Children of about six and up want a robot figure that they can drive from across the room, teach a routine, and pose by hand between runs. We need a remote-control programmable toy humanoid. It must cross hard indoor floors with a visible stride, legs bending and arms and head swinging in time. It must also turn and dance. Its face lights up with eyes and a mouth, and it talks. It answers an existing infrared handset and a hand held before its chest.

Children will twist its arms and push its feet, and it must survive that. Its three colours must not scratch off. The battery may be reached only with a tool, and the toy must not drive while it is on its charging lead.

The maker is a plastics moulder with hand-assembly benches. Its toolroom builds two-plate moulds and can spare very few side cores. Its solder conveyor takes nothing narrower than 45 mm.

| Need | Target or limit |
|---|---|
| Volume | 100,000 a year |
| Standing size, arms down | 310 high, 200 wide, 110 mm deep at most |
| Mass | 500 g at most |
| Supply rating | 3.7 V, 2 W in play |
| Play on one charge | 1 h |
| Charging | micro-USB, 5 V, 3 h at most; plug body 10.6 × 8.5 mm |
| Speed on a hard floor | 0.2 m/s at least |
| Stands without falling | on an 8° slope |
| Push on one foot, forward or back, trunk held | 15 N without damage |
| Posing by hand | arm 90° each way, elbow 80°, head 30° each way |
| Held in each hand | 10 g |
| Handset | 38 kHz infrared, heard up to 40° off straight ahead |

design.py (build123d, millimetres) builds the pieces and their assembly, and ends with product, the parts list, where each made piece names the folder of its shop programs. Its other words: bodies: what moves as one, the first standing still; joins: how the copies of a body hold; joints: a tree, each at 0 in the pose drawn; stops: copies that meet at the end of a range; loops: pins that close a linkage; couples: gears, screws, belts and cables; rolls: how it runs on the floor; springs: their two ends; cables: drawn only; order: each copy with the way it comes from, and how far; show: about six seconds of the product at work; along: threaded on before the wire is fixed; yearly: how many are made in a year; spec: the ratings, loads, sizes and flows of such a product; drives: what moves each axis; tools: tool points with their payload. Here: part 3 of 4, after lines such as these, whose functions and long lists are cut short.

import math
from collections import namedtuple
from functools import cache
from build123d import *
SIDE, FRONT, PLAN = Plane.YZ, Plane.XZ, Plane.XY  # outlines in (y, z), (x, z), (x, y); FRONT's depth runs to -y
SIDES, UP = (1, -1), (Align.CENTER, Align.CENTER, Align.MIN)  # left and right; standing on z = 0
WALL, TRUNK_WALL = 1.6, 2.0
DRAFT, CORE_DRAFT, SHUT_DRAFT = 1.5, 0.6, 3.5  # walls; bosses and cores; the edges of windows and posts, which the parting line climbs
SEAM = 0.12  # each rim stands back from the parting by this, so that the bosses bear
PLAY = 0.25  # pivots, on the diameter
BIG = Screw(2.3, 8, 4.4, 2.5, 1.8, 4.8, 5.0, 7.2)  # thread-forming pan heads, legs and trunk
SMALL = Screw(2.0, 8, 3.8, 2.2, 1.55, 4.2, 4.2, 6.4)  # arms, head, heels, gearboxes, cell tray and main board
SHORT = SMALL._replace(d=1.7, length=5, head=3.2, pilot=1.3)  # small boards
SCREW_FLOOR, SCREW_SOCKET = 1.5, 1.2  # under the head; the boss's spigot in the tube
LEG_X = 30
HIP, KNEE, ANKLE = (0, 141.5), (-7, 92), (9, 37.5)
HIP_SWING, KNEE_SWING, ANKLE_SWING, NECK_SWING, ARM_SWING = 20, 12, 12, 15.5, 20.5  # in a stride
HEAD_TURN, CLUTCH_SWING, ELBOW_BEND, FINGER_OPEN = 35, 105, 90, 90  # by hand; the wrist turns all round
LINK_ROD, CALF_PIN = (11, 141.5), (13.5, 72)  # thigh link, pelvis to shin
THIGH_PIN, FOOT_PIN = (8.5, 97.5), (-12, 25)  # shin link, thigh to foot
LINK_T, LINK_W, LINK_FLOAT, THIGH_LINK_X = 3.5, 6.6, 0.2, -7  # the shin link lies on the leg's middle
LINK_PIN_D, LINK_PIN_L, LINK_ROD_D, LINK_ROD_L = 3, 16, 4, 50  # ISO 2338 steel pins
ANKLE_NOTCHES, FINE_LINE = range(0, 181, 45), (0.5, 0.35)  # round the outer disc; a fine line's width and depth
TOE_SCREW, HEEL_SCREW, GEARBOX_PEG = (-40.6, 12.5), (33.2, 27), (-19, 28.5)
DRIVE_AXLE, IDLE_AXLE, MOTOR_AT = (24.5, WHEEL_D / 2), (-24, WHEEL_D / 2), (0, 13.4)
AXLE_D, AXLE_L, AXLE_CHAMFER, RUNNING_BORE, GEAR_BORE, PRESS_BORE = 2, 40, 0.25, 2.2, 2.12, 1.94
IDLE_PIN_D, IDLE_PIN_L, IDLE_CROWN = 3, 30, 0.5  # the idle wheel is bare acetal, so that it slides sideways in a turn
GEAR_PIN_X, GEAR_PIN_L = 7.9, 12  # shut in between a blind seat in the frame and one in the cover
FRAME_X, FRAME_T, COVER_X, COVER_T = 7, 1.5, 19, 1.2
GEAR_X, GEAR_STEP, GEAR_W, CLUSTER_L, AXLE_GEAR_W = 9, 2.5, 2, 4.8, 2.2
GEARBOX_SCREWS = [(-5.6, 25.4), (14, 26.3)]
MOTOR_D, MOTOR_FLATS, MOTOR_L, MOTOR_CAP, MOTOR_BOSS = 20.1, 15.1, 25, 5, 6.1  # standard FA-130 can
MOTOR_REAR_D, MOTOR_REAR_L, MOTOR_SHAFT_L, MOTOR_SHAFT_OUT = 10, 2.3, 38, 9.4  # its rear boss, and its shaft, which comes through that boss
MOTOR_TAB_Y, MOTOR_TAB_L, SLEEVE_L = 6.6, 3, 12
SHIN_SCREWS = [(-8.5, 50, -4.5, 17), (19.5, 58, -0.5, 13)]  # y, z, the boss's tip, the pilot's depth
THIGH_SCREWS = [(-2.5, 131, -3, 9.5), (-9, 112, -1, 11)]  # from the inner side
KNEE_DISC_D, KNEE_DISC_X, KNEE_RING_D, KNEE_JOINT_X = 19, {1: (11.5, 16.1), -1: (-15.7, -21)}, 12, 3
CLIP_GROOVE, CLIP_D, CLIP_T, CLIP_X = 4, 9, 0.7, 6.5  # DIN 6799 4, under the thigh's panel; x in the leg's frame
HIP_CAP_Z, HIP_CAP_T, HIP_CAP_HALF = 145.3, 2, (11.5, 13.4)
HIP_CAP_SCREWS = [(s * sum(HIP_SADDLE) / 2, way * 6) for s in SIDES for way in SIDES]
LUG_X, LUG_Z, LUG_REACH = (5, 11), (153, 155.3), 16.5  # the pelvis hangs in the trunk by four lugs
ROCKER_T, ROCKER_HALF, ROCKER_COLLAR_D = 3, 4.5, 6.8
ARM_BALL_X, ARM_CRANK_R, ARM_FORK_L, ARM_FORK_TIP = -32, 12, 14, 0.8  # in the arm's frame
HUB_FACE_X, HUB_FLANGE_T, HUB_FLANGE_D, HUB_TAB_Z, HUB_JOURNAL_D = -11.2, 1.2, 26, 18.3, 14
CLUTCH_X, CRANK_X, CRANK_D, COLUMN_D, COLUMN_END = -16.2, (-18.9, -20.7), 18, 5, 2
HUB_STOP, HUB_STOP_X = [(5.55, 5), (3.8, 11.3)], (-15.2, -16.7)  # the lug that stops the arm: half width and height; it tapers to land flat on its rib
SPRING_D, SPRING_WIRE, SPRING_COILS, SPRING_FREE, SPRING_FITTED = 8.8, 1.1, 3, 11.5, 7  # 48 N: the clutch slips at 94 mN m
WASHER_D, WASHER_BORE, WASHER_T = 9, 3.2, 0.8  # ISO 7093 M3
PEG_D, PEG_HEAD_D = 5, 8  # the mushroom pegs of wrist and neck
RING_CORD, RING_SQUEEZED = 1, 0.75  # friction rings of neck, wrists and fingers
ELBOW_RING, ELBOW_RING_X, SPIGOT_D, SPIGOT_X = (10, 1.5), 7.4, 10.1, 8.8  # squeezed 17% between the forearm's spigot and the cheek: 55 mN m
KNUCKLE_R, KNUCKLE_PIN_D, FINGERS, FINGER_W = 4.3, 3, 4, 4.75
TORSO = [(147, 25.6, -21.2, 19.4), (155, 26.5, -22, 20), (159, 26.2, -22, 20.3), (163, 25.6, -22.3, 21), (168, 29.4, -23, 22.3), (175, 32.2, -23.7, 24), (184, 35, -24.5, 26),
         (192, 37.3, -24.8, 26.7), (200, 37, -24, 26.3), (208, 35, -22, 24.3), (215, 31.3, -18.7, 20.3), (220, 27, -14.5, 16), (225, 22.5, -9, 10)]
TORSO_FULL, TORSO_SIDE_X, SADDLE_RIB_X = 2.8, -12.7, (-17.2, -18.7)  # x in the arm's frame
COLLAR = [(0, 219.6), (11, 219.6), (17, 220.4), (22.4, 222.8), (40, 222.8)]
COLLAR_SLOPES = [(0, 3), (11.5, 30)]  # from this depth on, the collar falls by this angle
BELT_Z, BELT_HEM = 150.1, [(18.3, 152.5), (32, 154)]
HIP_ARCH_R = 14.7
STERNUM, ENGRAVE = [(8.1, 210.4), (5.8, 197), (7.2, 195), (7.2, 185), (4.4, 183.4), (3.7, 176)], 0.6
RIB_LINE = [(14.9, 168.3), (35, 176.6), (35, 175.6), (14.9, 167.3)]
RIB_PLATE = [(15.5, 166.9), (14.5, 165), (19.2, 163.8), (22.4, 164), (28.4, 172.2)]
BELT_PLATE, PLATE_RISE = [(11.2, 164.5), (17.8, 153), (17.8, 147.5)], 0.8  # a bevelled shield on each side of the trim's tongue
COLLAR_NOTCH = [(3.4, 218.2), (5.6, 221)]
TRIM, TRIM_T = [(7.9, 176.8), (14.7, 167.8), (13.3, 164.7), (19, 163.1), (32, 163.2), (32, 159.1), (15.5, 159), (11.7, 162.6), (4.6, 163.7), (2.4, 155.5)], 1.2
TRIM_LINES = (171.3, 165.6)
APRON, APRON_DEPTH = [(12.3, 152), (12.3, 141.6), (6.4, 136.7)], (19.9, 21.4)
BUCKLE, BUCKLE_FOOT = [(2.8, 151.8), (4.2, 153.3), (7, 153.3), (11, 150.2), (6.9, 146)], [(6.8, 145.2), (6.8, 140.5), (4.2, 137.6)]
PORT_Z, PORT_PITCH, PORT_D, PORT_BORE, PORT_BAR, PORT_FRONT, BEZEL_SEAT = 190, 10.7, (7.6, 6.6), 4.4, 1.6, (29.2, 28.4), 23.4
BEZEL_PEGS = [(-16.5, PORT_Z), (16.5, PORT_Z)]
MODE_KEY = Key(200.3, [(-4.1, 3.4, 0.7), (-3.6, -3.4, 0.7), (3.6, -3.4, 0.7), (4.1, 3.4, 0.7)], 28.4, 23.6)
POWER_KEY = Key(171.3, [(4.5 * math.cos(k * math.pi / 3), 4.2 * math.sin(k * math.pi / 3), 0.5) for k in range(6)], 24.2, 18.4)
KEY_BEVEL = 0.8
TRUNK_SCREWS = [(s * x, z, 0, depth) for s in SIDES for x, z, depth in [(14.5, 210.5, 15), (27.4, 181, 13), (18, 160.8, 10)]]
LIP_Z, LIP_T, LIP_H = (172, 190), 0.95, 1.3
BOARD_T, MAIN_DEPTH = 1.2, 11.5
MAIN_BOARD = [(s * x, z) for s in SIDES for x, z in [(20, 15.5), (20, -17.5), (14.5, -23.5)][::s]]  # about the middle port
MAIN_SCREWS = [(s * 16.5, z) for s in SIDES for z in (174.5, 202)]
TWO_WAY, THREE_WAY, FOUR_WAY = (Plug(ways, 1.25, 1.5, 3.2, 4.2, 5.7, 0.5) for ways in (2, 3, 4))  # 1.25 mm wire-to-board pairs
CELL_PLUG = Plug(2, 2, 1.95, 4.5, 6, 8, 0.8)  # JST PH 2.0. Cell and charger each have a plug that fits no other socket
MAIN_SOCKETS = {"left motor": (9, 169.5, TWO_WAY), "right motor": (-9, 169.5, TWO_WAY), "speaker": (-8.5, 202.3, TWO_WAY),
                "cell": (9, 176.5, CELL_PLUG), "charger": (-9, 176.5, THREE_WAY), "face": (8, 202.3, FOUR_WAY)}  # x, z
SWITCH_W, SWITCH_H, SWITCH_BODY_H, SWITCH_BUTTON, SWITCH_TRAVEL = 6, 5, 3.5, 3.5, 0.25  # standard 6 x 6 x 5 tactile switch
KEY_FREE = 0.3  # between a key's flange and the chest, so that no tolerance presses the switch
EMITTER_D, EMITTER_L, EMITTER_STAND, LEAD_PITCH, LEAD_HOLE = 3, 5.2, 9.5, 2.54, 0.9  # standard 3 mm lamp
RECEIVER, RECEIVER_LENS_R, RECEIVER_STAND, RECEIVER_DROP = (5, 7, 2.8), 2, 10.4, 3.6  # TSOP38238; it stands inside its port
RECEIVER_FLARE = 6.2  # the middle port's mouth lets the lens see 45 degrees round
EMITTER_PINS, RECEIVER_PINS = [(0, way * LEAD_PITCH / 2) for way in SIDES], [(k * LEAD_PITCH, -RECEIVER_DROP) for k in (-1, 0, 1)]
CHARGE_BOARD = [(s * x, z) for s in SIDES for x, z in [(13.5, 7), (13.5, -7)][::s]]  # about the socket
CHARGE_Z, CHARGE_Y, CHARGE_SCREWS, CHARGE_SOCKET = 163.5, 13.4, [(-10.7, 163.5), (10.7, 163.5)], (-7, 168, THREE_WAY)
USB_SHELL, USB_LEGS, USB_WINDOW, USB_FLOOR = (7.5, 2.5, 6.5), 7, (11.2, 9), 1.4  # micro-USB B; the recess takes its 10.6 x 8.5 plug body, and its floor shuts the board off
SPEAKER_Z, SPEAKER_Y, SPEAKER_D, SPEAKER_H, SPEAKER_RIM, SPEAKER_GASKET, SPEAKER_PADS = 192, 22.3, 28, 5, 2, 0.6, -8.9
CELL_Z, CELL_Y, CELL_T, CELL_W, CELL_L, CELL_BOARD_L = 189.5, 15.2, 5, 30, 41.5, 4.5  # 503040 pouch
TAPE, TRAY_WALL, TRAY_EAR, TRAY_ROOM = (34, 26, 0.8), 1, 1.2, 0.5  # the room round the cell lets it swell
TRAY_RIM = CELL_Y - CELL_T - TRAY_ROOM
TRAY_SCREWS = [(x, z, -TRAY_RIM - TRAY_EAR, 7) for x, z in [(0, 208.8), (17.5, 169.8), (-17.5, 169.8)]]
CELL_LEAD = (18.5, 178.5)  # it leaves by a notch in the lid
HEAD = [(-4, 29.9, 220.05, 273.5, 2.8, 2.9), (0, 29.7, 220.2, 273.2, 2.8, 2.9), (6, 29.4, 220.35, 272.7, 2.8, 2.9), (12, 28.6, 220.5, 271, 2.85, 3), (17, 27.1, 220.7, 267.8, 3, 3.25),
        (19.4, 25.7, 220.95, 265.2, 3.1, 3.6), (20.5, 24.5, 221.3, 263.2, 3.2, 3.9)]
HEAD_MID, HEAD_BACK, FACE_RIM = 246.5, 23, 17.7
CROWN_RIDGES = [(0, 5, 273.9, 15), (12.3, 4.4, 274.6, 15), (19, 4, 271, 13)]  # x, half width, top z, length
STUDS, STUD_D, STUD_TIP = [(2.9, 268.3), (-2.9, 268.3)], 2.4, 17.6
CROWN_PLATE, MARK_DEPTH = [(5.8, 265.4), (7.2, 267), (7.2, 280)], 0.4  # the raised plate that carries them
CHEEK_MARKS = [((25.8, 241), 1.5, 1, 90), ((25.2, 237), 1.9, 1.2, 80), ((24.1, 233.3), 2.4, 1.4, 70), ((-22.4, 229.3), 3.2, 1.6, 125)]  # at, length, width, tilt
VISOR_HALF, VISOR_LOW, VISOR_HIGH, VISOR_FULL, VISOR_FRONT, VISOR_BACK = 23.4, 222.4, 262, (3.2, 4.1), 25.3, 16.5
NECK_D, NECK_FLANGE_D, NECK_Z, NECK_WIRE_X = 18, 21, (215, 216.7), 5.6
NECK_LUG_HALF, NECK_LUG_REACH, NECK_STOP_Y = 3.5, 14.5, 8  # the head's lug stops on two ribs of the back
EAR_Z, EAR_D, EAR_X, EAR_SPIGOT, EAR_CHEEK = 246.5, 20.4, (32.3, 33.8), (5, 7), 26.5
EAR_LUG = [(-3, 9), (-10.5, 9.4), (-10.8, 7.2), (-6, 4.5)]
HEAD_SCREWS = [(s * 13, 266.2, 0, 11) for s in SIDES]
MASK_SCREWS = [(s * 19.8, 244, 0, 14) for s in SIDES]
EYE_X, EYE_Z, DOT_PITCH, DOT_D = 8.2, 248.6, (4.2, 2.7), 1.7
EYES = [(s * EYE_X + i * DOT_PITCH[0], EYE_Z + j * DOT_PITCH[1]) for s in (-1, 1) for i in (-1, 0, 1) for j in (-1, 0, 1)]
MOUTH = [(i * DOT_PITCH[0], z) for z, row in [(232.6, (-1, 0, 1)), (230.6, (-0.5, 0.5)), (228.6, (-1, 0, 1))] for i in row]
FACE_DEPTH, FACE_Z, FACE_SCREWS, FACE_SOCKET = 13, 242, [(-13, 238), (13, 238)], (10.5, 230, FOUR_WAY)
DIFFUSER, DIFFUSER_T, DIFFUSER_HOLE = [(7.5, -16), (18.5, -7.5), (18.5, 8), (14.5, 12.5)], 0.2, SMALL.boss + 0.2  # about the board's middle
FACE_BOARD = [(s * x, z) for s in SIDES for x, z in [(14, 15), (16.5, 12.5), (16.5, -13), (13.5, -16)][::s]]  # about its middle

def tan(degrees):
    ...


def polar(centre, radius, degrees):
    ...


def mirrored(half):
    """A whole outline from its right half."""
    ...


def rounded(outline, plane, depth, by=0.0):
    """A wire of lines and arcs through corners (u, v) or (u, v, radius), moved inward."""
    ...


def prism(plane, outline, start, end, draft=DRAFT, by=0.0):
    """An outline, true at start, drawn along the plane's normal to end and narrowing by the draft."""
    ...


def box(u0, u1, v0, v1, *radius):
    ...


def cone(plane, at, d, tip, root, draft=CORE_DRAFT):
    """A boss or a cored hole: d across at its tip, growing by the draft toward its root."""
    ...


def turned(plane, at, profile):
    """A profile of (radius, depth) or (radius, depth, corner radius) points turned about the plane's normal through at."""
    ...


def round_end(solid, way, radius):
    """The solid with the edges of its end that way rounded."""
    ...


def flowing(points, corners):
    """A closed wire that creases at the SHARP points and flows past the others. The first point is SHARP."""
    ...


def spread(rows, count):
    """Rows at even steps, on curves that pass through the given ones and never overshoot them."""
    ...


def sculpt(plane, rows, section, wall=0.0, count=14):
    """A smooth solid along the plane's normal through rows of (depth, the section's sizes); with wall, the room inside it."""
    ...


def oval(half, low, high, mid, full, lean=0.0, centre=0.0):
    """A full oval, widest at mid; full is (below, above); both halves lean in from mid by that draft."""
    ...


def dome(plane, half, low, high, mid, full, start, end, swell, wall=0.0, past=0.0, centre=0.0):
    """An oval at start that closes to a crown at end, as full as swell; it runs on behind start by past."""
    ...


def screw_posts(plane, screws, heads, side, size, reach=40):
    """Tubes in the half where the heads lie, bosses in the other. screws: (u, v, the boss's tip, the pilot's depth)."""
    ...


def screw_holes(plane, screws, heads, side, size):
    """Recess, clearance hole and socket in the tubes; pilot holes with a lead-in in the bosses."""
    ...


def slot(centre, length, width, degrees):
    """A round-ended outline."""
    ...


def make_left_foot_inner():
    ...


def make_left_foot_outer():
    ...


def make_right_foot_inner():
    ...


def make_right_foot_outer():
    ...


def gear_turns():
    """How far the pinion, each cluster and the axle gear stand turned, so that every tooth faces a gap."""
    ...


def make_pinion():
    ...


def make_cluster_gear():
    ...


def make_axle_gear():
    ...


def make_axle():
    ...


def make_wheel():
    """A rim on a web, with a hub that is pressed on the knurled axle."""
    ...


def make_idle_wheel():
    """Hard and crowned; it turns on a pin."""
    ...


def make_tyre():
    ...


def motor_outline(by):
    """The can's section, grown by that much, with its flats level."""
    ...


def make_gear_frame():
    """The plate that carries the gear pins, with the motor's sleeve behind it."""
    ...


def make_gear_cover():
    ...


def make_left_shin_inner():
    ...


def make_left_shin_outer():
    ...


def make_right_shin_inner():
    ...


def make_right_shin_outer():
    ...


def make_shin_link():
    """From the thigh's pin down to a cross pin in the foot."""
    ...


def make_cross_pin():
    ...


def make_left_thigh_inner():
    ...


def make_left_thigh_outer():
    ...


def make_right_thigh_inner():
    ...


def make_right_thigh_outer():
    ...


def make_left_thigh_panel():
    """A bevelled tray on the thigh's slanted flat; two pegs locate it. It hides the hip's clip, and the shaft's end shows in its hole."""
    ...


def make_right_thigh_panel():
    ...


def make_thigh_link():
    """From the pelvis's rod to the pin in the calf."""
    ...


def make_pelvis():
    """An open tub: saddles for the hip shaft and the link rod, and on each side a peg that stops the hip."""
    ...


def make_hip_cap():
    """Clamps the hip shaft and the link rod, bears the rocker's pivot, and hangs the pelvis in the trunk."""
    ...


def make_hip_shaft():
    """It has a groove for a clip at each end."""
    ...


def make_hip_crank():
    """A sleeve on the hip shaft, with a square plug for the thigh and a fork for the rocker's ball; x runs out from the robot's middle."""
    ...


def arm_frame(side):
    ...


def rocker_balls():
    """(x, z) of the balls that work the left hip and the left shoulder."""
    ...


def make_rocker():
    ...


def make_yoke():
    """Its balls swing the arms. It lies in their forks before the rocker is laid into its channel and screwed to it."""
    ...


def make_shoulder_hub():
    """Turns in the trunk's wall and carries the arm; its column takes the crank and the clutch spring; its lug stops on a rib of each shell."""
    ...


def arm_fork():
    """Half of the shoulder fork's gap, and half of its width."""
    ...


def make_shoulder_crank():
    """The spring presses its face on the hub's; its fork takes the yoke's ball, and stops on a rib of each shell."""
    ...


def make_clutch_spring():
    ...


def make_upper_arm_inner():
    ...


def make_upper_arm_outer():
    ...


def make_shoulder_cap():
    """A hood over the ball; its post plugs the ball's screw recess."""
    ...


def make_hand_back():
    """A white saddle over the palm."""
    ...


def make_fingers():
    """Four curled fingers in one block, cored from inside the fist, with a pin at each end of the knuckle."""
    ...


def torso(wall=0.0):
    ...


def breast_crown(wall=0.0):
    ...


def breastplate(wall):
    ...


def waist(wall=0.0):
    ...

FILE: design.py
def trim_recess(side, wall):
    with BuildPart() as recess:
        if side > 0:
            add(prism(FRONT, mirrored(TRIM), -2, 32, -CORE_DRAFT, 0.1 - wall))
        else:  # behind, the belt's groove runs on without a trim
            add(prism(FRONT, mirrored(TRIM[4:6]), 2, -32, -CORE_DRAFT, 0.1 - wall))
        add(waist(wall - TRIM_T * (side < 0)), mode=Mode.SUBTRACT)
    return recess.part


def chest_plates():
    """The raised plates over the lowest ribs and on the belt."""
    with BuildPart() as plates:
        add([prism(FRONT, [(way * x, z) for x, z in RIB_PLATE], 8, 26, CORE_DRAFT, -0.1) for way in SIDES])
        add(prism(FRONT, mirrored(BELT_PLATE), 18.5, 24, 15))
        add(torso(-PLATE_RISE), mode=Mode.INTERSECT)
    return plates.solids()


def trunk_body(side, wall=0.0):
    with BuildPart() as body:
        add(torso(wall))
        if side > 0:
            add(breastplate(wall))
        if side > 0 and not wall:
            add(chest_plates())
        add(trim_recess(side, wall * 0.7), mode=Mode.SUBTRACT)
        drop, since, slope = 0, 0, 0
        for depth, angle in COLLAR_SLOPES[:1 + (side > 0)]:  # the collar
            drop, since, slope = drop + (depth - since) * slope, depth, tan(angle)
            outline = mirrored([*((x, z - drop - wall * math.hypot(1, slope) + 16 * slope) for x, z in COLLAR[1:]), (COLLAR[-1][0], 260)])
            add(Solid.extrude(Face(rounded(outline, FRONT, side * (depth - 16))), (0, -side * 50, -50 * slope)), mode=Mode.SUBTRACT)
        flat = [(TORSO_SIDE_X - wall - y * tan(1), -side * y) for y in (-10, 35)] + [(10, -side * 35), (10, side * 10)]
        add([arm_frame(way) * prism(PLAN, [(way * x, y) for x, y in flat], -30, 30, 0) for way in SIDES], mode=Mode.SUBTRACT)  # the flats under the shoulders
    return body.part


def trunk_openings(side):
    """What both shells leave open: the other half, the bottom, the hip arches and the neck."""
    hem = [*BELT_HEM, (BELT_HEM[-1][0], 135), (BELT_HEM[0][0], 135)]
    return [prism(FRONT, box(-50, 50, 130, 240), side * SEAM, -side * 40, 0), prism(FRONT, box(-20, 20, 135, BELT_Z), -side * 2, side * 30, 0),
            *(prism(FRONT, [(way * x, z) for x, z in hem], -side * 2, side * 30, CORE_DRAFT, -0.15) for way in SIDES),
            *(cone(SIDE, HIP, 2 * HIP_ARCH_R, way * 17, way * 35, 0) for way in SIDES), cone(PLAN, (0, 0), NECK_D + PLAY, NECK_Z[0] - 1, 230, 0)]


def trunk_posts(side):
    """Screw posts, the inner shoulder saddles, the ribs that stop the shoulder cranks and the arms, and the blocks that take the pelvis's lugs."""
    posts = screw_posts(FRONT, TRUNK_SCREWS, -1, side, BIG)
    y, z = polar(polar((0, 0), ARM_FORK_L - ARM_FORK_TIP, ARM_SWING - 90), arm_fork()[1] + 0.1 - ARM_FORK_TIP, ARM_SWING)  # the fork's corner at the end of its swing
    stop = polar(polar((0, 0), HUB_STOP[1][1], 90 - CLUTCH_SWING), HUB_STOP[1][0], -CLUTCH_SWING)[1]  # z of the hub lug's corner, with the arm at the end of its range
    for way in SIDES:
        posts.append(arm_frame(way) * prism(FRONT, box(*sorted(way * x for x in SADDLE_RIB_X), -10.5, 10.5), side * SEAM, side * 30, -0.5, 0.1))
        posts.append(arm_frame(way) * prism(FRONT, box(*sorted(way * x for x in (CRANK_X[1] - 2, CLUTCH_X - 1.5)), z - 1.1, z + 1.1), side * (y + ARM_FORK_TIP), side * 30, -CORE_DRAFT))
        posts.append(arm_frame(way) * prism(FRONT, box(*sorted(way * x for x in (SADDLE_RIB_X[1] + 0.5, TORSO_SIDE_X - 1)), stop - 2.5, stop), side * 4, side * 30, -CORE_DRAFT, 0.07))
        posts.append(prism(FRONT, box(*sorted(way * x for x in LUG_X), *LUG_Z), side * (HIP_CAP_HALF[1] + 0.5), side * 30, -CORE_DRAFT, -1.3))
    return posts


def trunk_seats(side):
    """The shoulders' bores, and the lugs' pockets with their lead-ins."""
    seats = [arm_frame(way) * cone(SIDE, (0, 0), HUB_JOURNAL_D + PLAY, way * (SADDLE_RIB_X[1] - 1), way * (TORSO_SIDE_X + 1), 0) for way in SIDES]
    for way in SIDES:
        pocket, mouth = box(*sorted((way * (LUG_X[0] + 0.3), way * (LUG_X[1] - 0.3))), *LUG_Z), HIP_CAP_HALF[1] + 0.4
        seats += [prism(FRONT, pocket, side * (LUG_REACH - 0.3), side * 12, -CORE_DRAFT, -0.03), prism(FRONT, pocket, side * (mouth + 0.8), side * mouth, -28)]
    return seats


def lip(way, outer, inner, grow=0.0):
    """The tongue along a flank, between two depths under the skin."""
    rows = [row for row in spread(TORSO, 48) if LIP_Z[0] <= row[0] <= LIP_Z[1]]
    zs = [rows[0][0] - grow, *(row[0] for row in rows[1:-1]), rows[-1][0] + grow]
    return [(way * (row[1] - outer), z) for row, z in zip(rows, zs)] + [(way * (row[1] - inner), z) for row, z in zip(rows[::-1], zs[::-1])]


def key_outline(key):
    return [(x, key.z + z, r) for x, z, r in key.outline]


def port_outline(grow):
    """Three rings and the bar between them."""
    with BuildSketch() as ports:
        for k in (-1, 0, 1):
            with Locations((k * PORT_PITCH, PORT_Z)):
                Circle(PORT_D[abs(k)] / 2 + grow)
        with Locations((0, PORT_Z)):
            Rectangle(2 * PORT_PITCH, PORT_BAR + 2 * grow)
    return ports.sketch.face()


def chest_lines():
    """The sunk panel down the sternum with its raised ring and crest and sunk rays, and the line over each rib plate."""
    with BuildPart() as sternum:
        add(prism(FRONT, mirrored(STERNUM), 21, 32, -DRAFT))
        add([cone(FRONT, (0, PORT_Z), 11.6, 33, 20, DRAFT), prism(FRONT, mirrored([(4.6, 212), (3.7, 205)]), 20, 33)], mode=Mode.SUBTRACT)
        add([prism(FRONT, slot(polar((0, PORT_Z), 5.4, angle), 2.6, 1, angle), 26, 32, -DRAFT) for angle in (58, 90, 122)])
        add(prism(FRONT, mirrored([(1.3, PORT_Z - 4.9), (2.6, PORT_Z - 6.8)]), 26, 32, -DRAFT))
        add(breast_crown(ENGRAVE), mode=Mode.SUBTRACT)
    with BuildPart() as ribs:
        add([prism(FRONT, [(way * x, z) for x, z in RIB_LINE], 3, 30, -CORE_DRAFT, 0.1) for way in SIDES])
        add(torso(ENGRAVE), mode=Mode.SUBTRACT)
    return [*sternum.solids(), *ribs.solids()]


def make_chest_shell():
    board = [(*s, MAIN_DEPTH, 8) for s in MAIN_SCREWS]
    with BuildPart() as hollow:
        add(trunk_body(1, TRUNK_WALL))
        add(trunk_openings(1))
        add(trunk_posts(1) + screw_posts(FRONT, board, -1, 1, SMALL), mode=Mode.SUBTRACT)
        add([prism(FRONT, key_outline(key), key.seat + KEY_FREE, 35, -CORE_DRAFT, -1.4) for key in (MODE_KEY, POWER_KEY)], mode=Mode.SUBTRACT)
        add([cone(FRONT, peg, 3.6, BEZEL_SEAT, 35) for peg in BEZEL_PEGS], mode=Mode.SUBTRACT)
    with BuildPart() as chest:
        add(trunk_body(1))
        add(hollow.part, mode=Mode.SUBTRACT)
        add(prism(FRONT, mirrored(APRON), *APRON_DEPTH, 0))
        add(prism(SIDE, [(-APRON_DEPTH[0], BELT_Z - 1), (-APRON_DEPTH[0], BELT_Z + 0.3), (-15, BELT_Z + 0.5), (-15, BELT_Z - 1)], -APRON[0][0], APRON[0][0], 0), mode=Mode.SUBTRACT)  # draft behind the apron
        add([prism(FRONT, mirrored(outline), APRON_DEPTH[1] - 0.5, APRON_DEPTH[1] + high, 25) for outline, high in ((BUCKLE, 1.4), (BUCKLE_FOOT, 0.8))])
        add(chest_lines() + [prism(FRONT, mirrored(COLLAR_NOTCH), 10, 20, -DRAFT)], mode=Mode.SUBTRACT)
        add([prism(FRONT, key_outline(key), key.seat - 1, 35, CORE_DRAFT, -0.22) for key in (MODE_KEY, POWER_KEY)], mode=Mode.SUBTRACT)
        extrude(FRONT.offset(BEZEL_SEAT) * port_outline(0.12), 8, dir=(0, -1, 0), mode=Mode.SUBTRACT)
        add([cone(FRONT, peg, 1.9, BEZEL_SEAT - 2, BEZEL_SEAT) for peg in BEZEL_PEGS])
        add([prism(FRONT, lip(way, 1.12, 1.12 + LIP_T), SEAM + 0.5, -LIP_H, 0) for way in SIDES])
        add(screw_holes(FRONT, TRUNK_SCREWS, -1, 1, BIG) + screw_holes(FRONT, board, -1, 1, SMALL) + trunk_seats(1), mode=Mode.SUBTRACT)
    return chest.part


def make_back_shell():
    charger = [(*s, -CHARGE_Y, 4.7) for s in CHARGE_SCREWS]
    speaker, r, socket_face = (0, SPEAKER_Z), SPEAKER_D / 2, CHARGE_Y + USB_SHELL[2]
    usb = lambda size, corner: box(-size[0] / 2, size[0] / 2, CHARGE_Z - size[1] / 2, CHARGE_Z + size[1] / 2, corner)
    with BuildPart() as hollow:
        add(trunk_body(-1, TRUNK_WALL))
        add(trunk_openings(-1))
        add(trunk_posts(-1) + screw_posts(FRONT, charger + TRAY_SCREWS, 1, -1, SMALL), mode=Mode.SUBTRACT)
        seat = [(r + 0.15, 2 - SPEAKER_Y), (r + 1.3, 2 - SPEAKER_Y), (r + 1.5, -32), (r - SPEAKER_RIM - 0.2, -32), (r - SPEAKER_RIM + 0.1, -SPEAKER_Y), (r + 0.1, -SPEAKER_Y)]
        add(turned(FRONT, speaker, seat), mode=Mode.SUBTRACT)
        stop = polar(polar((0, 0), NECK_LUG_REACH, 90 - HEAD_TURN), NECK_LUG_HALF, -HEAD_TURN)[0]  # x of the lug's corner
        add([prism(FRONT, box(*sorted((way * stop, way * (stop + WALL))), NECK_Z[0] - 0.5, NECK_Z[1] + 2), -NECK_STOP_Y, -25, -CORE_DRAFT) for way in SIDES], mode=Mode.SUBTRACT)
        add(prism(FRONT, usb(USB_WINDOW, 1), USB_FLOOR - socket_face, -30, -DRAFT, -1.2), mode=Mode.SUBTRACT)
    with BuildPart() as back:
        add(trunk_body(-1))
        add(hollow.part, mode=Mode.SUBTRACT)
        add([prism(FRONT, lip(way, 1, 2.4, 0.2), 1, -LIP_H - 0.2, 0) for way in SIDES], mode=Mode.SUBTRACT)
        add([cone(FRONT, polar(speaker, radius, 360 * k / count), 2.2, -SPEAKER_Y, -30, 0) for radius, count in ((0, 1), (3.4, 6), (6.7, 12), (10, 18)) for k in range(count)], mode=Mode.SUBTRACT)
        add([prism(FRONT, usb(USB_WINDOW, 1), -socket_face, -26, -DRAFT), prism(FRONT, usb(USB_SHELL, 0.2), -socket_face - 0.5, -16, -DRAFT, -0.12)], mode=Mode.SUBTRACT)
        add(screw_holes(FRONT, TRUNK_SCREWS, -1, -1, BIG) + screw_holes(FRONT, charger, 1, -1, SHORT) + screw_holes(FRONT, TRAY_SCREWS, 1, -1, SMALL) + trunk_seats(-1), mode=Mode.SUBTRACT)
    return back.part


def tray_room():
    return box(-CELL_L / 2 - TRAY_ROOM, CELL_L / 2 + TRAY_ROOM, CELL_Z - CELL_W / 2 - TRAY_ROOM, CELL_Z + CELL_W / 2 + TRAY_ROOM, 0.8)


def tray_plate(front, back):
    """The tray's outline with its three ears, between two depths behind the parting."""
    with BuildPart() as plate:
        add(prism(FRONT, tray_room(), -front, -back, 0, -TRAY_WALL - 0.1))
        for x, z, *_ in TRAY_SCREWS:
            add(prism(FRONT, slot((x, z + math.copysign(2, CELL_Z - z)), 9.4, 5.4, 90), -front, -back, 0))
            add(cone(FRONT, (x, z), SMALL.clear, -front, -back, 0), mode=Mode.SUBTRACT)
    return plate.part


def make_cell_tray():
    """With its lid, a closed box that keeps the pouch from the rocker, the forks and the speaker."""
    floor = CELL_Y + TAPE[2]
    with BuildPart() as tray:
        add(tray_plate(TRAY_RIM, TRAY_RIM + TRAY_EAR))
        add(round_end(prism(FRONT, tray_room(), -TRAY_RIM - TRAY_EAR, -floor - TRAY_WALL, CORE_DRAFT, -TRAY_WALL - 0.1), (0, 1, 0), 1.5 * TRAY_WALL))
        add(round_end(prism(FRONT, tray_room(), -TRAY_RIM, -floor, CORE_DRAFT, -0.07), (0, 1, 0), TRAY_WALL / 2), mode=Mode.SUBTRACT)
    return tray.part


def make_cell_lid():
    x, z = CELL_LEAD
    with BuildPart() as lid:
        add(tray_plate(TRAY_RIM - TRAY_WALL, TRAY_RIM))
        add(prism(FRONT, box(x - 1.5, CELL_L, z - 1.8, z + 1.8, 1), 0, -CELL_Y, 0), mode=Mode.SUBTRACT)
    return lid.part


def make_waist_trim():
    """The black belly: a skin that lies in the chest's recess, with two lines across it and a raised cradle under the power key."""
    wide, deep = FINE_LINE
    with BuildPart() as lines:
        add([prism(FRONT, box(-16, 16, z - wide / 2, z + wide / 2), 17, 26, -DRAFT) for z in TRIM_LINES])
        add(waist(deep - 0.1 - TRIM_T), mode=Mode.SUBTRACT)
    with BuildPart() as cradle:
        add(prism(FRONT, key_outline(POWER_KEY), 20.5, 22.8, 35, -4.3))
        add(prism(FRONT, box(-12, 12, 160, POWER_KEY.z - 0.6), 20, 24), mode=Mode.INTERSECT)
    with BuildPart() as trim:
        add(waist(-TRIM_T))
        add(lines.solids(), mode=Mode.SUBTRACT)
        add(cradle.part)
        add(prism(FRONT, mirrored(TRIM), SEAM, 26, CORE_DRAFT, 0.1), mode=Mode.INTERSECT)
        add(waist(-0.03), mode=Mode.SUBTRACT)
        add(prism(FRONT, key_outline(POWER_KEY), 18, 26, CORE_DRAFT, -0.25), mode=Mode.SUBTRACT)
    return trim.part


def receiver_outline(z=0.0):
    """The receiver's body, with its lens at that height."""
    wide, high, _ = RECEIVER
    return box(-wide / 2, wide / 2, z - RECEIVER_DROP - 0.5, z + high - RECEIVER_DROP - 0.5)


def make_sensor_bezel():
    """Three tubes on a plate; a hood round the receiver keeps the emitters' light off it."""
    back, bore, pocket = BEZEL_SEAT - 1.2, PORT_BORE / 2, MAIN_DEPTH + RECEIVER_STAND + RECEIVER[2] + 0.1
    with BuildPart() as bezel:
        with BuildSketch(FRONT.offset(BEZEL_SEAT)):
            with Locations((0, PORT_Z)):
                SlotOverall(2 * BEZEL_PEGS[1][0] + 5, 8.4)
            with Locations(*BEZEL_PEGS):
                Circle(1, mode=Mode.SUBTRACT)
        extrude(amount=back - BEZEL_SEAT)
        add(prism(FRONT, box(-PORT_PITCH, PORT_PITCH, PORT_Z - PORT_BAR / 2, PORT_Z + PORT_BAR / 2), BEZEL_SEAT, PORT_FRONT[1] - 0.3, CORE_DRAFT))
        add(prism(FRONT, receiver_outline(PORT_Z), back, pocket + 0.9, CORE_DRAFT, -1.15))
        for k in (-1, 0, 1):
            at, r, front = (k * PORT_PITCH, PORT_Z), PORT_D[abs(k)] / 2, PORT_FRONT[abs(k)]
            mouth = [(bore - 0.1, 21), (bore, front - 0.4), (bore + 0.3, front)] if k else [(bore - 0.05, 21), (bore, pocket + 1), (RECEIVER_FLARE / 2, front)]
            add(turned(FRONT, at, [(0, BEZEL_SEAT), (r, BEZEL_SEAT), (r - 0.07, front - 0.3), (r - 0.35, front), (0, front)]))
            add(turned(FRONT, at, [(0, 21), *mouth, (0, front)]), mode=Mode.SUBTRACT)
        add(prism(FRONT, receiver_outline(PORT_Z), pocket, back, -DRAFT, -0.15), mode=Mode.SUBTRACT)
    return bezel.part


def key_cap(key):
    """A hollow cap with a flange behind the chest and a stem on its switch."""
    with BuildPart() as cap:
        add(prism(FRONT, key.outline, key.seat, key.face - KEY_BEVEL, CORE_DRAFT))
        add(prism(FRONT, key.outline, key.face - KEY_BEVEL, key.face, 35, (key.face - KEY_BEVEL - key.seat) * tan(CORE_DRAFT)))
        add(prism(FRONT, key.outline, key.seat - 1, key.seat, 0, -1))
        add(prism(FRONT, [p[:2] for p in key.outline], key.seat - 1.5, key.face - 1.3, CORE_DRAFT, 1.05), mode=Mode.SUBTRACT)
        add(cone(FRONT, (0, 0), 2, MAIN_DEPTH + SWITCH_H, key.face - 1))
    return cap.part


def make_mode_key():
    return key_cap(MODE_KEY)


def make_power_key():
    return key_cap(POWER_KEY)


# ======== Head

@cache
def head_body(side, wall=0.0):
    if side > 0:
        return sculpt(FRONT, HEAD, lambda half, low, high, *full: oval(half, low, high, HEAD_MID, full), wall, 11)
    return dome(FRONT, *HEAD[1][1:4], HEAD_MID, HEAD[1][4:], 0, -HEAD_BACK, 2.5, wall, 4)


def visor_outline(grow, depth):
    ring = oval(VISOR_HALF + grow, VISOR_LOW - grow, VISOR_HIGH + grow, HEAD_MID, VISOR_FULL)
    return flowing([FRONT.from_local_coords((x, z, depth)) for x, z, _ in ring], [p[2] for p in ring])


def ear_spigot(grow, z=0.0):
    return box(-EAR_SPIGOT[0] / 2 - grow, EAR_SPIGOT[0] / 2 + grow, z - EAR_SPIGOT[1] / 2 - grow, z + EAR_SPIGOT[1] / 2 + grow, 2 + grow)


def head_half(side):
    neck, flange, (low, high), face = NECK_D / 2, NECK_FLANGE_D / 2, NECK_Z, HEAD[-1][0]
    screws = HEAD_SCREWS + MASK_SCREWS * (side < 0)
    with BuildPart() as hollow:
        add(head_body(side, WALL))
        if side > 0:
            add(prism(FRONT, box(-40, 40, 210, 280), FACE_RIM, 30, 0), mode=Mode.SUBTRACT)
            add(Solid.make_loft([visor_outline(0.36, -1), visor_outline(0.06, face + 1)], ruled=True))
        add(prism(FRONT, box(-50, 50, 200, 290), side * SEAM, -side * 20, 0))
        add(turned(PLAN, (0, 0), [(0, low + 1.5), (neck - WALL, low + 2), (neck - WALL, 226), (0, 226)]))
        add(cone(PLAN, (NECK_WIRE_X, 0), 3.2, low - 1, high + 2, 0))  # the face's leads pass here
        add(cone(PLAN, (0, 0), PEG_D + PLAY, low - 1, high + 2, 0))  # the rocker's peg
        add([prism(SIDE, ear_spigot(0.03, EAR_Z), way * 25, way * 35, 0) for way in SIDES])
        add(screw_posts(FRONT, screws, -1, side, SMALL), mode=Mode.SUBTRACT)
    with BuildPart() as half:
        add(head_body(side))
        for x, wide, top, length in CROWN_RIDGES:
            add([dome(FRONT, wide, top - 12, top, top - 7, (2, 3.3), 0, side * length, 1.8, past=1, centre=at) for at in {x, -x}])
        if side > 0:
            add(prism(FRONT, mirrored(CROWN_PLATE), -1, 22).intersect(head_body(side, -MARK_DEPTH)))
            add([cone(FRONT, at, STUD_D, STUD_TIP, 11, 4) for at in STUDS])
        add(turned(PLAN, (0, 0), [(0, low), (PEG_D / 2, low), (flange, low + 0.5), (flange, high - 0.1), (neck, high), (neck, 223), (0, 223)]))
        add(hollow.part, mode=Mode.SUBTRACT)
        add(screw_holes(FRONT, screws, -1, side, SMALL), mode=Mode.SUBTRACT)
        if side > 0:
            add([prism(FRONT, slot(*mark), 18.2, 22, -22, 0.25).cut(head_body(side, MARK_DEPTH)) for mark in CHEEK_MARKS], mode=Mode.SUBTRACT)
        else:
            add(prism(FRONT, box(-NECK_LUG_HALF, NECK_LUG_HALF, low + 0.5, high - 0.15), -neck + 0.5, -NECK_LUG_REACH, CORE_DRAFT))
    return half.part


def make_head_front():
    return head_half(1)


def make_head_back():
    return head_half(-1)


def make_visor():
    """A smoked dome with three tabs behind the face's rim."""
    face, wall = HEAD[-1][0], 1.5
    with BuildPart() as visor:
        for by, back, mode in ((0, VISOR_BACK, Mode.ADD), (wall, VISOR_BACK - 1, Mode.SUBTRACT)):
            rim, bulge = face + 0.2 - by * 0.8, VISOR_FRONT - face - 0.2 - by * 0.2
            size = lambda f: ((VISOR_HALF - by) * f, HEAD_MID + (VISOR_LOW + by - HEAD_MID) * f, HEAD_MID + (VISOR_HIGH - by - HEAD_MID) * f)
            bubble = sculpt(FRONT, [(rim + bulge * (1 - f * f), *size(f)) for f in (1.15, 1, 0.8, 0.6, 0.4, 0.2, 0.06)], lambda *sizes: oval(*sizes, HEAD_MID, VISOR_FULL), 0, 9)
            skirt = Solid.make_loft([visor_outline(-by, back), visor_outline(-by - 0.2, VISOR_FRONT + 1)], ruled=True)
            add(skirt.intersect(bubble.fuse(prism(FRONT, box(-40, 40, 210, 280), 10, rim - 0.3 * bulge, 0))), mode=mode)
        for tab in (box(-7, 7, VISOR_HIGH - 1, VISOR_HIGH + 1.3), box(VISOR_HALF - 1, VISOR_HALF + 1.2, 239, 250), box(-VISOR_HALF - 1.2, 1 - VISOR_HALF, 239, 250)):
            add(prism(FRONT, tab, VISOR_BACK, FACE_RIM, 0))
    return visor.part


def make_light_mask():
    """A black plate behind the visor with a cell for each LED. It carries the face board and the diffuser, and holds the visor in."""
    back, cells = VISOR_BACK - 1.4, FACE_DEPTH + 1.1
    board = [(*s, FACE_DEPTH, 4.7) for s in FACE_SCREWS]
    with BuildPart() as mask:
        add(Solid.extrude(Face(visor_outline(-0.2, VISOR_BACK)), (0, VISOR_BACK - back, 0)))
        for dots in (EYES[:9], EYES[9:], MOUTH):
            xs, zs = zip(*dots)
            add(prism(FRONT, box(min(xs) - 2, max(xs) + 2, min(zs) - 2, max(zs) + 2, 1.5), back, cells))
        add([cone(FRONT, s, SMALL.boss, s[2], back) for s in board + MASK_SCREWS])
        add([cone(FRONT, s, SMALL.boss, s[2] + s[3] + 1, VISOR_BACK) for s in board])
        add([cone(FRONT, dot, DOT_D, VISOR_BACK, cells - 1, 1) for dot in EYES + MOUTH], mode=Mode.SUBTRACT)
        add(screw_holes(FRONT, board, -1, 1, SHORT) + screw_holes(FRONT, MASK_SCREWS, -1, 1, SMALL), mode=Mode.SUBTRACT)
    return mask.part


def make_diffuser():
    """A frosted film over the mask's cells: each dot glows on it, and is seen from above and from the side."""
    with BuildPart() as film:
        add(prism(PLAN, mirrored(DIFFUSER), 0, DIFFUSER_T, 0))
        add([cone(PLAN, at, DIFFUSER_HOLE, 0, DIFFUSER_T, 0) for at in about(FACE_Z, FACE_SCREWS)], mode=Mode.SUBTRACT)
    return film.part


def make_ear():
    """A bevelled disc with a domed centre and two lugs, shaped to the head; its spigot sits in the head's seam."""
    r, (rim, top) = EAR_D / 2, EAR_X
    cheek = lambda by: sculpt(FRONT, [(way * depth, half) for way, rows in ((-1, HEAD[3:1:-1]), (1, HEAD[1:4])) for depth, half, *_ in rows], lambda half: oval(half, -EAR_CHEEK, EAR_CHEEK, 0, (2.9, 2.9)), -by, 9)
    with BuildPart() as ear:
        add([prism(SIDE, [(y, way * z) for y, z in EAR_LUG], 24, 32, 6, -0.5) for way in SIDES])
        add(cheek(1.3), mode=Mode.INTERSECT)
        add(turned(SIDE, (0, 0), [(0, 26), (r + 0.1, 26), (r, 30.2), (r - 2.8, rim), (6.2, rim), (6, rim - 0.3), (5.7, rim + 0.2), (4.4, top - 0.7), (2.4, top - 0.2), (0, top)]))
        add(cheek(0.05), mode=Mode.SUBTRACT)
        add(prism(SIDE, ear_spigot(0), 31, 27, CORE_DRAFT))
        add(prism(SIDE, ear_spigot(-1.2), 26, top - 1.8, CORE_DRAFT), mode=Mode.SUBTRACT)
    return ear.part


# ======== Boards, each about its own middle, parts on top

def socket_pins(at, kind):
    return [(at[0] + (k - (kind.ways - 1) / 2) * kind.pitch, at[1]) for k in range(kind.ways)]


def bare_board(outline, screws, sockets, pins=()):
    with BuildPart() as board:
        add(prism(PLAN, outline, 0, BOARD_T, 0))
        for spots, d in ((screws, SMALL.clear), *((socket_pins(at, kind), kind.hole) for *at, kind in sockets), (pins, LEAD_HOLE)):
            add([cone(PLAN, at, d, 0, BOARD_T, 0) for at in spots], mode=Mode.SUBTRACT)
    return board.part


def about(z, spots):
    """Places on the robot's front, as a board whose middle lies at that height has them."""
    return [(s[0], s[1] - z, *s[2:]) for s in spots]


def make_main_board():
    lamps = [(way * PORT_PITCH + x, y) for way in SIDES for x, y in EMITTER_PINS]
    return bare_board(MAIN_BOARD, about(PORT_Z, MAIN_SCREWS), about(PORT_Z, MAIN_SOCKETS.values()), lamps + RECEIVER_PINS)


def make_face_board():
    return bare_board(FACE_BOARD, about(FACE_Z, FACE_SCREWS), about(FACE_Z, [FACE_SOCKET]))


def charge_socket():
    """The charge board faces backward, so its pads run against its socket's ways."""
    return -CHARGE_SOCKET[0], CHARGE_SOCKET[1] - CHARGE_Z, CHARGE_SOCKET[2]


def make_charge_board():
    return bare_board(CHARGE_BOARD, about(CHARGE_Z, CHARGE_SCREWS), [charge_socket()], [(way * USB_LEGS / 2, 0) for way in SIDES])


def make_cell_tape():
    with BuildPart() as tape:
        Box(*TAPE, align=UP)
    return tape.part


# ======== Bought parts

def tapping_screw(size):
    r, head, high = size.d / 2, size.head / 2, 0.83 * size.d
    with BuildPart() as screw:
        add(turned(PLAN, (0, 0), [(0, -size.length), (0.25, -size.length), (r, 0.8 * size.d - size.length), (r, 0), (head, 0), (head, 0.55 * high), (0.66 * head, high), (0, high)]))
        with Locations((0, 0, high)):  # cross recess
            for turn in (0, 90):
                Box(size.d, 0.5, high, rotation=(0, 0, turn), mode=Mode.SUBTRACT)
    return screw.part


def dowel(d, length):
    with BuildPart() as pin:
        Cylinder(d / 2, length, align=UP)
        chamfer(pin.edges().filter_by(GeomType.CIRCLE), d / 10)
    return pin.part


def make_hip_clip():
    with BuildPart() as clip:
        with BuildSketch():
            Circle(CLIP_D / 2)
            Circle(CLIP_GROOVE / 2, mode=Mode.SUBTRACT)
            Rectangle(CLIP_D, 0.9 * CLIP_GROOVE, align=(Align.MIN, Align.CENTER), mode=Mode.SUBTRACT)
        extrude(amount=CLIP_T)
    return clip.part


def make_clutch_washer():
    with BuildPart() as washer:
        Cylinder(WASHER_D / 2, WASHER_T, align=UP)
        Hole(WASHER_BORE / 2)
    return washer.part


def o_ring(bore, cord=RING_CORD):
    with BuildPart() as ring:
        Torus((bore + cord) / 2, cord / 2)
    return ring.part


def make_motor():
    with BuildPart() as motor:
        for by, front, back in ((0, 0, MOTOR_L - MOTOR_CAP), (-0.5, MOTOR_L - MOTOR_CAP, MOTOR_L)):  # can and end cap
            extrude(Pos(-MOTOR_AT[0], -MOTOR_AT[1], -back) * motor_outline(by), back - front, dir=(0, 0, 1))
        fillet(motor.faces().sort_by(Axis.Z)[-1].edges(), 0.9)
        add([cone(PLAN, (0, 0), MOTOR_BOSS, 0, 1.6, 0), cone(PLAN, (0, 0), MOTOR_REAR_D, -MOTOR_L, -MOTOR_L - MOTOR_REAR_L, 0)])
        add(cone(PLAN, (0, 0), AXLE_D + 0.04, -MOTOR_SHAFT_L, 2, 0), mode=Mode.SUBTRACT)
        with Locations(*((way * MOTOR_TAB_Y, 0, -MOTOR_L - MOTOR_TAB_L) for way in SIDES)):
            Box(0.4, 2, MOTOR_TAB_L, align=UP)
    return motor.part


def make_motor_shaft():
    with BuildPart() as shaft:
        add(cone(PLAN, (0, 0), AXLE_D, MOTOR_SHAFT_OUT - MOTOR_SHAFT_L, MOTOR_SHAFT_OUT, 0))
        chamfer(shaft.edges().group_by(Axis.Z)[-1], 0.2)
    return shaft.part

def make_cell():
    with BuildPart() as cell:
        with Locations((-CELL_BOARD_L / 2, 0, 0)):
            Box(CELL_L - CELL_BOARD_L, CELL_W, CELL_T, align=UP)
        fillet(cell.edges().filter_by(Axis.X), 0.3 * CELL_T)
    return cell.part


def make_cell_guard():
    with BuildPart() as guard:
        with Locations(((CELL_L - CELL_BOARD_L) / 2, 0, CELL_T / 2)):
            Box(CELL_BOARD_L, CELL_W - 1.5, 3.6)
        fillet(guard.faces().sort_by(Axis.X)[-1].edges(), 0.5)
    return guard.part


def make_speaker_basket():
    r, mouth, gasket = SPEAKER_D / 2, SPEAKER_D / 2 - SPEAKER_RIM - 0.8, -SPEAKER_GASKET
    with BuildPart() as basket:
        add(turned(PLAN, (0, 0), [(0, -2.6), (mouth - 0.2, -2.6), (mouth, gasket), (r, gasket), (r, gasket - 0.5), (mouth + 0.5, gasket - 0.5), (mouth + 0.2, -3.1), (6.75, -3.1), (6.75, -SPEAKER_H), (0, -SPEAKER_H)]))
        with PolarLocations(8.9, 6):
            Hole(1.1)
    return basket.part


def make_speaker_cone():
    front = [(0, -0.8), (3, -1.1), (4.9, -2), (9.2, -SPEAKER_GASKET), (SPEAKER_D / 2 - SPEAKER_RIM - 0.02, -SPEAKER_GASKET)]
    with BuildPart() as membrane:
        add(turned(PLAN, (0, 0), front + [(r, z + 0.25) for r, z in reversed(front)]))
    return membrane.part


def make_speaker_gasket():
    with BuildPart() as gasket:
        add(cone(PLAN, (0, 0), SPEAKER_D, 0, -SPEAKER_GASKET, 0))
        Hole(SPEAKER_D / 2 - SPEAKER_RIM)
    return gasket.part


def make_speaker_terminals():
    with BuildPart() as terminals:
        with Locations((0, SPEAKER_PADS, -3.7)):
            Box(5.1, 3.6, 0.6, align=UP)
    return terminals.part


def make_switch_body():
    with BuildPart() as body:
        Box(SWITCH_W, SWITCH_W, SWITCH_BODY_H, align=UP)
        with Locations((0, 2.25), (0, -2.25)):
            Box(SWITCH_W + 3, 0.7, 0.3, align=UP)
        add(cone(PLAN, (0, 0), SWITCH_BUTTON + 0.2, SWITCH_BODY_H - 0.8 - SWITCH_TRAVEL, SWITCH_H, 0), mode=Mode.SUBTRACT)
    return body.part


def make_switch_button():
    with BuildPart() as button:
        add(cone(PLAN, (0, 0), SWITCH_BUTTON, SWITCH_BODY_H - 0.8, SWITCH_H, 0))
        chamfer(button.faces().sort_by(Axis.Z)[-1].edges(), 0.15)
    return button.part


def leads(spots, side):
    return [prism(PLAN, box(x - side / 2, x + side / 2, y - side / 2, y + side / 2), -BOARD_T - 1, 0, 0) for x, y in spots]


def make_emitter():
    r, top = EMITTER_D / 2, EMITTER_STAND + EMITTER_L - EMITTER_D / 2
    with BuildPart() as lamp:
        Cylinder(r + 0.4, EMITTER_STAND + 1, align=UP)  # spacer and flange
        Cylinder(r, top + r, align=UP)
        fillet(lamp.edges().group_by(Axis.Z)[-1], r - 0.1)
        add(leads(EMITTER_PINS, 0.5))
    return lamp.part


def make_receiver():
    wide, _, thick = RECEIVER
    with BuildPart() as receiver:
        add(prism(PLAN, receiver_outline(), RECEIVER_STAND, RECEIVER_STAND + thick, 0))
        add(Solid.make_sphere(RECEIVER_LENS_R, PLAN.offset(RECEIVER_STAND + thick), 0, 90))
        add(prism(PLAN, box(-wide / 2 - 0.5, wide / 2 + 0.5, -RECEIVER_DROP - 1, -RECEIVER_DROP + 1), 0, RECEIVER_STAND, 0))  # spacer
        add(leads(RECEIVER_PINS, 0.5))
    return receiver.part


def plug_outline(kind):
    """Two corners are cut, so that a plug enters one way only."""
    half, deep = (kind.ways - 1) * kind.pitch / 2 + kind.end - 0.5, kind.deep / 2 - 0.5
    return mirrored([(half, -deep), (half, deep - 0.6), (half - 0.6, deep)])


def socket(kind):
    with BuildPart() as housing:
        Box((kind.ways - 1) * kind.pitch + 2 * kind.end, kind.deep, kind.body, align=UP)
        add(prism(PLAN, plug_outline(kind), 1.2, kind.high, 0), mode=Mode.SUBTRACT)
        add(leads(socket_pins((0, 0), kind), 0.64 * kind.hole))
    return housing.part


def plug(kind):
    with BuildPart() as housing:
        add(prism(PLAN, plug_outline(kind), 1.2, kind.high, 0, -0.015))  # it grips in its socket
    return housing.part


def make_usb_socket():
    wide, high, deep = USB_SHELL
    mouth = mirrored([(wide / 2 - 0.8, -high / 2), (wide / 2, -high / 2 + 0.9), (wide / 2, high / 2)])
    with BuildPart() as shell:
        add(prism(PLAN, mouth, 0, deep, 0))
        add(prism(PLAN, mouth, deep - 3.5, deep, 0, 0.3), mode=Mode.SUBTRACT)
        add(prism(PLAN, box(-2.5, 2.5, 0, 0.6), 1, deep - 0.8, 0))  # the tongue
        add(leads([(way * USB_LEGS / 2, 0) for way in SIDES], 0.5))
    return shell.part


# ======== Places

def leg(side):
    return Pos(side * LEG_X, 0, 0)


def facing(side):
    """Turns a piece that both sides share about for the right side."""
    return Rot(0, 0, 90 - 90 * side)


def arm(side):
    return arm_frame(side) * facing(side)


def place(plane, at, depth, way=1, turn=0):
    """At (u, v, depth) of a plane, with z along its normal or against it."""
    return Location(Plane(plane.from_local_coords((*at[:2], depth)), plane.x_dir, plane.z_dir * way)) * Rot(0, 0, turn)


def screws_in(frame, screws, heads, floor=SCREW_FLOOR):
    """Screws across both legs or both arms, the right ones mirrored."""
    return [frame(side) * place(SIDE, s, side * (s[2] + heads * floor), side * heads) for side in SIDES for s in screws]


def screws_from_behind(screws, floor=SCREW_FLOOR):
    return [place(FRONT, s, s[2] - floor, -1) for s in screws]


DRIVE_AXLES = [leg(side) * place(SIDE, DRIVE_AXLE, 0) for side in SIDES]
MOTORS = [leg(side) * place(SIDE, MOTOR_AT, FRAME_X) for side in SIDES]
SWITCHES = [place(FRONT, (0, key.z), MAIN_DEPTH) for key in (MODE_KEY, POWER_KEY)]
SPEAKER, CELL = place(FRONT, (0, SPEAKER_Z), -SPEAKER_Y, -1), place(FRONT, (0, CELL_Z), -CELL_Y)
SOCKETS = {name: place(FRONT, at, MAIN_DEPTH - BOARD_T, -1) for name, at in MAIN_SOCKETS.items()}
SOCKETS_2 = [SOCKETS[name] for name, at in MAIN_SOCKETS.items() if at[2] == TWO_WAY]
SOCKETS_3 = [SOCKETS["charger"], place(FRONT, CHARGE_SOCKET, BOARD_T - CHARGE_Y)]
SOCKETS_4 = [SOCKETS["face"], place(FRONT, FACE_SOCKET, FACE_DEPTH - BOARD_T, -1)]

if __name__ == "__main__":
    big_screw, small_screw, short_screw = (tapping_screw(size) for size in (BIG, SMALL, SHORT))
    gear_frame, gear_cover, motor, motor_shaft, gear_pin = make_gear_frame(), make_gear_cover(), make_motor(), make_motor_shaft(), dowel(AXLE_D, GEAR_PIN_L)
    pinion, cluster_gear, axle_gear, axle, wheel, tyre = make_pinion(), make_cluster_gear(), make_axle_gear(), make_axle(), make_wheel(), make_tyre()
    shin_link, cross_pin, thigh_link, hip_crank = make_shin_link(), make_cross_pin(), make_thigh_link(), make_hip_crank()
    idle_wheel, idle_pin, link_pin, hip_clip = make_idle_wheel(), dowel(IDLE_PIN_D, IDLE_PIN_L), dowel(LINK_PIN_D, LINK_PIN_L), make_hip_clip()
    shoulder_hub, shoulder_crank, clutch_spring, clutch_washer = make_shoulder_hub(), make_shoulder_crank(), make_clutch_spring(), make_clutch_washer()
    upper_arm_inner, upper_arm_outer, shoulder_cap, hand_back, fingers = make_upper_arm_inner(), make_upper_arm_outer(), make_shoulder_cap(), make_hand_back(), make_fingers()
    elbow_ring, peg_ring, finger_ring = o_ring(*ELBOW_RING), o_ring(PEG_D), o_ring(KNUCKLE_PIN_D)
    switch_body, switch_button, emitter, ear = make_switch_body(), make_switch_button(), make_emitter(), make_ear()
    socket_2, plug_2, socket_3, plug_3, socket_4, plug_4 = socket(TWO_WAY), plug(TWO_WAY), socket(THREE_WAY), plug(THREE_WAY), socket(FOUR_WAY), plug(FOUR_WAY)
    turns, clutch_end = gear_turns(), CRANK_X[1] - SPRING_FITTED
    assembly = Compound(children=[
        Pos() * make_chest_shell(),  # Chest shell-1
        Pos() * make_back_shell(),  # Back shell-1
        *[at * big_screw for at in screws_from_behind(TRUNK_SCREWS)],  # Trunk screw
        Pos() * make_waist_trim(),  # Waist trim-1
        Pos() * make_sensor_bezel(),  # Sensor bezel-1
        Pos(0, 0, MODE_KEY.z) * make_mode_key(),  # Mode key-1
        Pos(0, 0, POWER_KEY.z) * make_power_key(),  # Power key-1
        place(FRONT, (0, PORT_Z), MAIN_DEPTH - BOARD_T) * make_main_board(),  # Main board-1
        *[place(FRONT, s, MAIN_DEPTH - BOARD_T, -1) * small_screw for s in MAIN_SCREWS],  # Main board screw
        *[at * switch_body for at in SWITCHES],  # Switch body
        *[at * switch_button for at in SWITCHES],  # Switch button
        *[place(FRONT, (way * PORT_PITCH, PORT_Z), MAIN_DEPTH) * emitter for way in SIDES],  # Emitter
        place(FRONT, (0, PORT_Z), MAIN_DEPTH) * make_receiver(),  # Receiver-1
        *[at * socket_2 for at in SOCKETS_2],  # Two-way socket
        *[at * plug_2 for at in SOCKETS_2],  # Two-way plug
        *[at * socket_3 for at in SOCKETS_3],  # Three-way socket
        *[at * plug_3 for at in SOCKETS_3],  # Three-way plug
        SOCKETS["cell"] * socket(CELL_PLUG),  # Cell socket-1
        SOCKETS["cell"] * plug(CELL_PLUG),  # Cell plug-1
        *[at * socket_4 for at in SOCKETS_4],  # Four-way socket
        *[at * plug_4 for at in SOCKETS_4],  # Four-way plug
        place(FRONT, (0, CHARGE_Z), BOARD_T - CHARGE_Y, -1, 180) * make_charge_board(),  # Charge board-1
        place(FRONT, (0, CHARGE_Z), -CHARGE_Y, -1, 180) * make_usb_socket(),  # USB socket-1
        *[place(FRONT, s, BOARD_T - CHARGE_Y) * short_screw for s in CHARGE_SCREWS],  # Charge board screw
        SPEAKER * make_speaker_basket(),  # Speaker basket-1
        SPEAKER * make_speaker_cone(),  # Speaker cone-1
        SPEAKER * make_speaker_gasket(),  # Speaker gasket-1
        SPEAKER * make_speaker_terminals(),  # Speaker terminals-1
        Pos() * make_cell_tray(),  # Cell tray-1
        Pos() * make_cell_lid(),  # Cell lid-1
        *[place(FRONT, s, TRAY_WALL - TRAY_RIM) * small_screw for s in TRAY_SCREWS],  # Cell tray screw
        CELL * Pos(-CELL_BOARD_L / 2, 0, -TAPE[2]) * make_cell_tape(),  # Cell tape-1
        CELL * make_cell(),  # Cell-1
        CELL * make_cell_guard(),  # Cell guard-1
        Pos() * make_head_front(),  # Head front-1
        Pos() * make_head_back(),  # Head back-1
        *[at * small_screw for at in screws_from_behind(HEAD_SCREWS + MASK_SCREWS)],  # Head screw
        Pos() * make_visor(),  # Visor-1
        Pos() * make_light_mask(),  # Light mask-1
        place(FRONT, (0, FACE_Z), VISOR_BACK) * make_diffuser(),  # Diffuser-1
        place(FRONT, (0, FACE_Z), FACE_DEPTH - BOARD_T) * make_face_board(),  # Face board-1
        *[place(FRONT, s, FACE_DEPTH - BOARD_T, -1) * short_screw for s in FACE_SCREWS],  # Face board screw
        *[Pos(0, 0, EAR_Z) * Rot(0, 90 - 90 * side, 0) * ear for side in SIDES],  # Ear
        Pos() * make_pelvis(),  # Pelvis-1
        Pos() * make_hip_cap(),  # Hip cap-1
        *[place(PLAN, s, HIP_CAP_Z + HIP_CAP_T) * big_screw for s in HIP_CAP_SCREWS],  # Hip cap screw
        Pos() * make_rocker(),  # Rocker-1
        Pos() * make_yoke(),  # Yoke-1
        place(FRONT, (0, rocker_balls()[1][1]), -ROCKER_T / 2, -1) * small_screw,  # Yoke screw-1
        Pos(0, 0, NECK_Z[1] + RING_SQUEEZED / 2) * peg_ring,  # Neck ring-1
        *[Pos(0, *HIP) * facing(side) * hip_crank for side in SIDES],  # Hip crank
        place(SIDE, HIP, 0) * make_hip_shaft(),  # Hip shaft-1
        *[leg(side) * place(SIDE, HIP, side * CLIP_X, side, -90 * side) * hip_clip for side in SIDES],  # Hip clip
        place(SIDE, LINK_ROD, -LINK_ROD_L / 2) * dowel(LINK_ROD_D, LINK_ROD_L),  # Link rod-1
        leg(1) * make_left_thigh_inner(),  # Left thigh inner-1
        leg(1) * make_left_thigh_outer(),  # Left thigh outer-1
        leg(1) * make_left_thigh_panel(),  # Left thigh panel-1
        leg(-1) * make_right_thigh_inner(),  # Right thigh inner-1
        leg(-1) * make_right_thigh_outer(),  # Right thigh outer-1
        leg(-1) * make_right_thigh_panel(),  # Right thigh panel-1
        *[at * big_screw for at in screws_in(leg, THIGH_SCREWS, -1)],  # Thigh screw
        *[at * big_screw for at in screws_in(leg, [(*KNEE, KNEE_JOINT_X)], -1)],  # Knee screw
        *[leg(side) * Pos(side * THIGH_LINK_X, 0, 0) * thigh_link for side in SIDES],  # Thigh link
        *[leg(side) * place(SIDE, THIGH_PIN, -LINK_PIN_L / 2) * link_pin for side in SIDES],  # Thigh pin
        *[leg(side) * place(SIDE, CALF_PIN, side * THIGH_LINK_X - LINK_PIN_L / 2) * link_pin for side in SIDES],  # Calf pin
        leg(1) * make_left_shin_inner(),  # Left shin inner-1
        leg(1) * make_left_shin_outer(),  # Left shin outer-1
        leg(-1) * make_right_shin_inner(),  # Right shin inner-1
        leg(-1) * make_right_shin_outer(),  # Right shin outer-1
        *[at * big_screw for at in screws_in(leg, SHIN_SCREWS, -1)],  # Shin screw
        *[leg(side) * shin_link for side in SIDES],  # Shin link
        *[leg(side) * place(SIDE, FOOT_PIN, 0) * cross_pin for side in SIDES],  # Cross pin
        leg(1) * make_left_foot_inner(),  # Left foot inner-1
        leg(1) * make_left_foot_outer(),  # Left foot outer-1
        leg(-1) * make_right_foot_inner(),  # Right foot inner-1
        leg(-1) * make_right_foot_outer(),  # Right foot outer-1
        *[at * big_screw for at in screws_in(leg, [(*TOE_SCREW, 0)], -1)],  # Toe screw
        *[leg(side) * place(SIDE, HEEL_SCREW, FRAME_X + FRAME_T / 2 - side * (FRAME_T / 2 + SCREW_FLOOR), -side) * small_screw for side in SIDES],  # Heel screw
        *[leg(side) * gear_frame for side in SIDES],  # Gear frame
        *[leg(side) * gear_cover for side in SIDES],  # Gear cover
        *[leg(side) * place(SIDE, s, FRAME_X, -1) * small_screw for side in SIDES for s in GEARBOX_SCREWS],  # Gearbox screw
        *[at * motor for at in MOTORS],  # Motor
        *[at * motor_shaft for at in MOTORS],  # Motor shaft
        *[leg(side) * place(SIDE, MOTOR_AT, GEAR_X - 0.2) * pinion for side in SIDES],  # Pinion
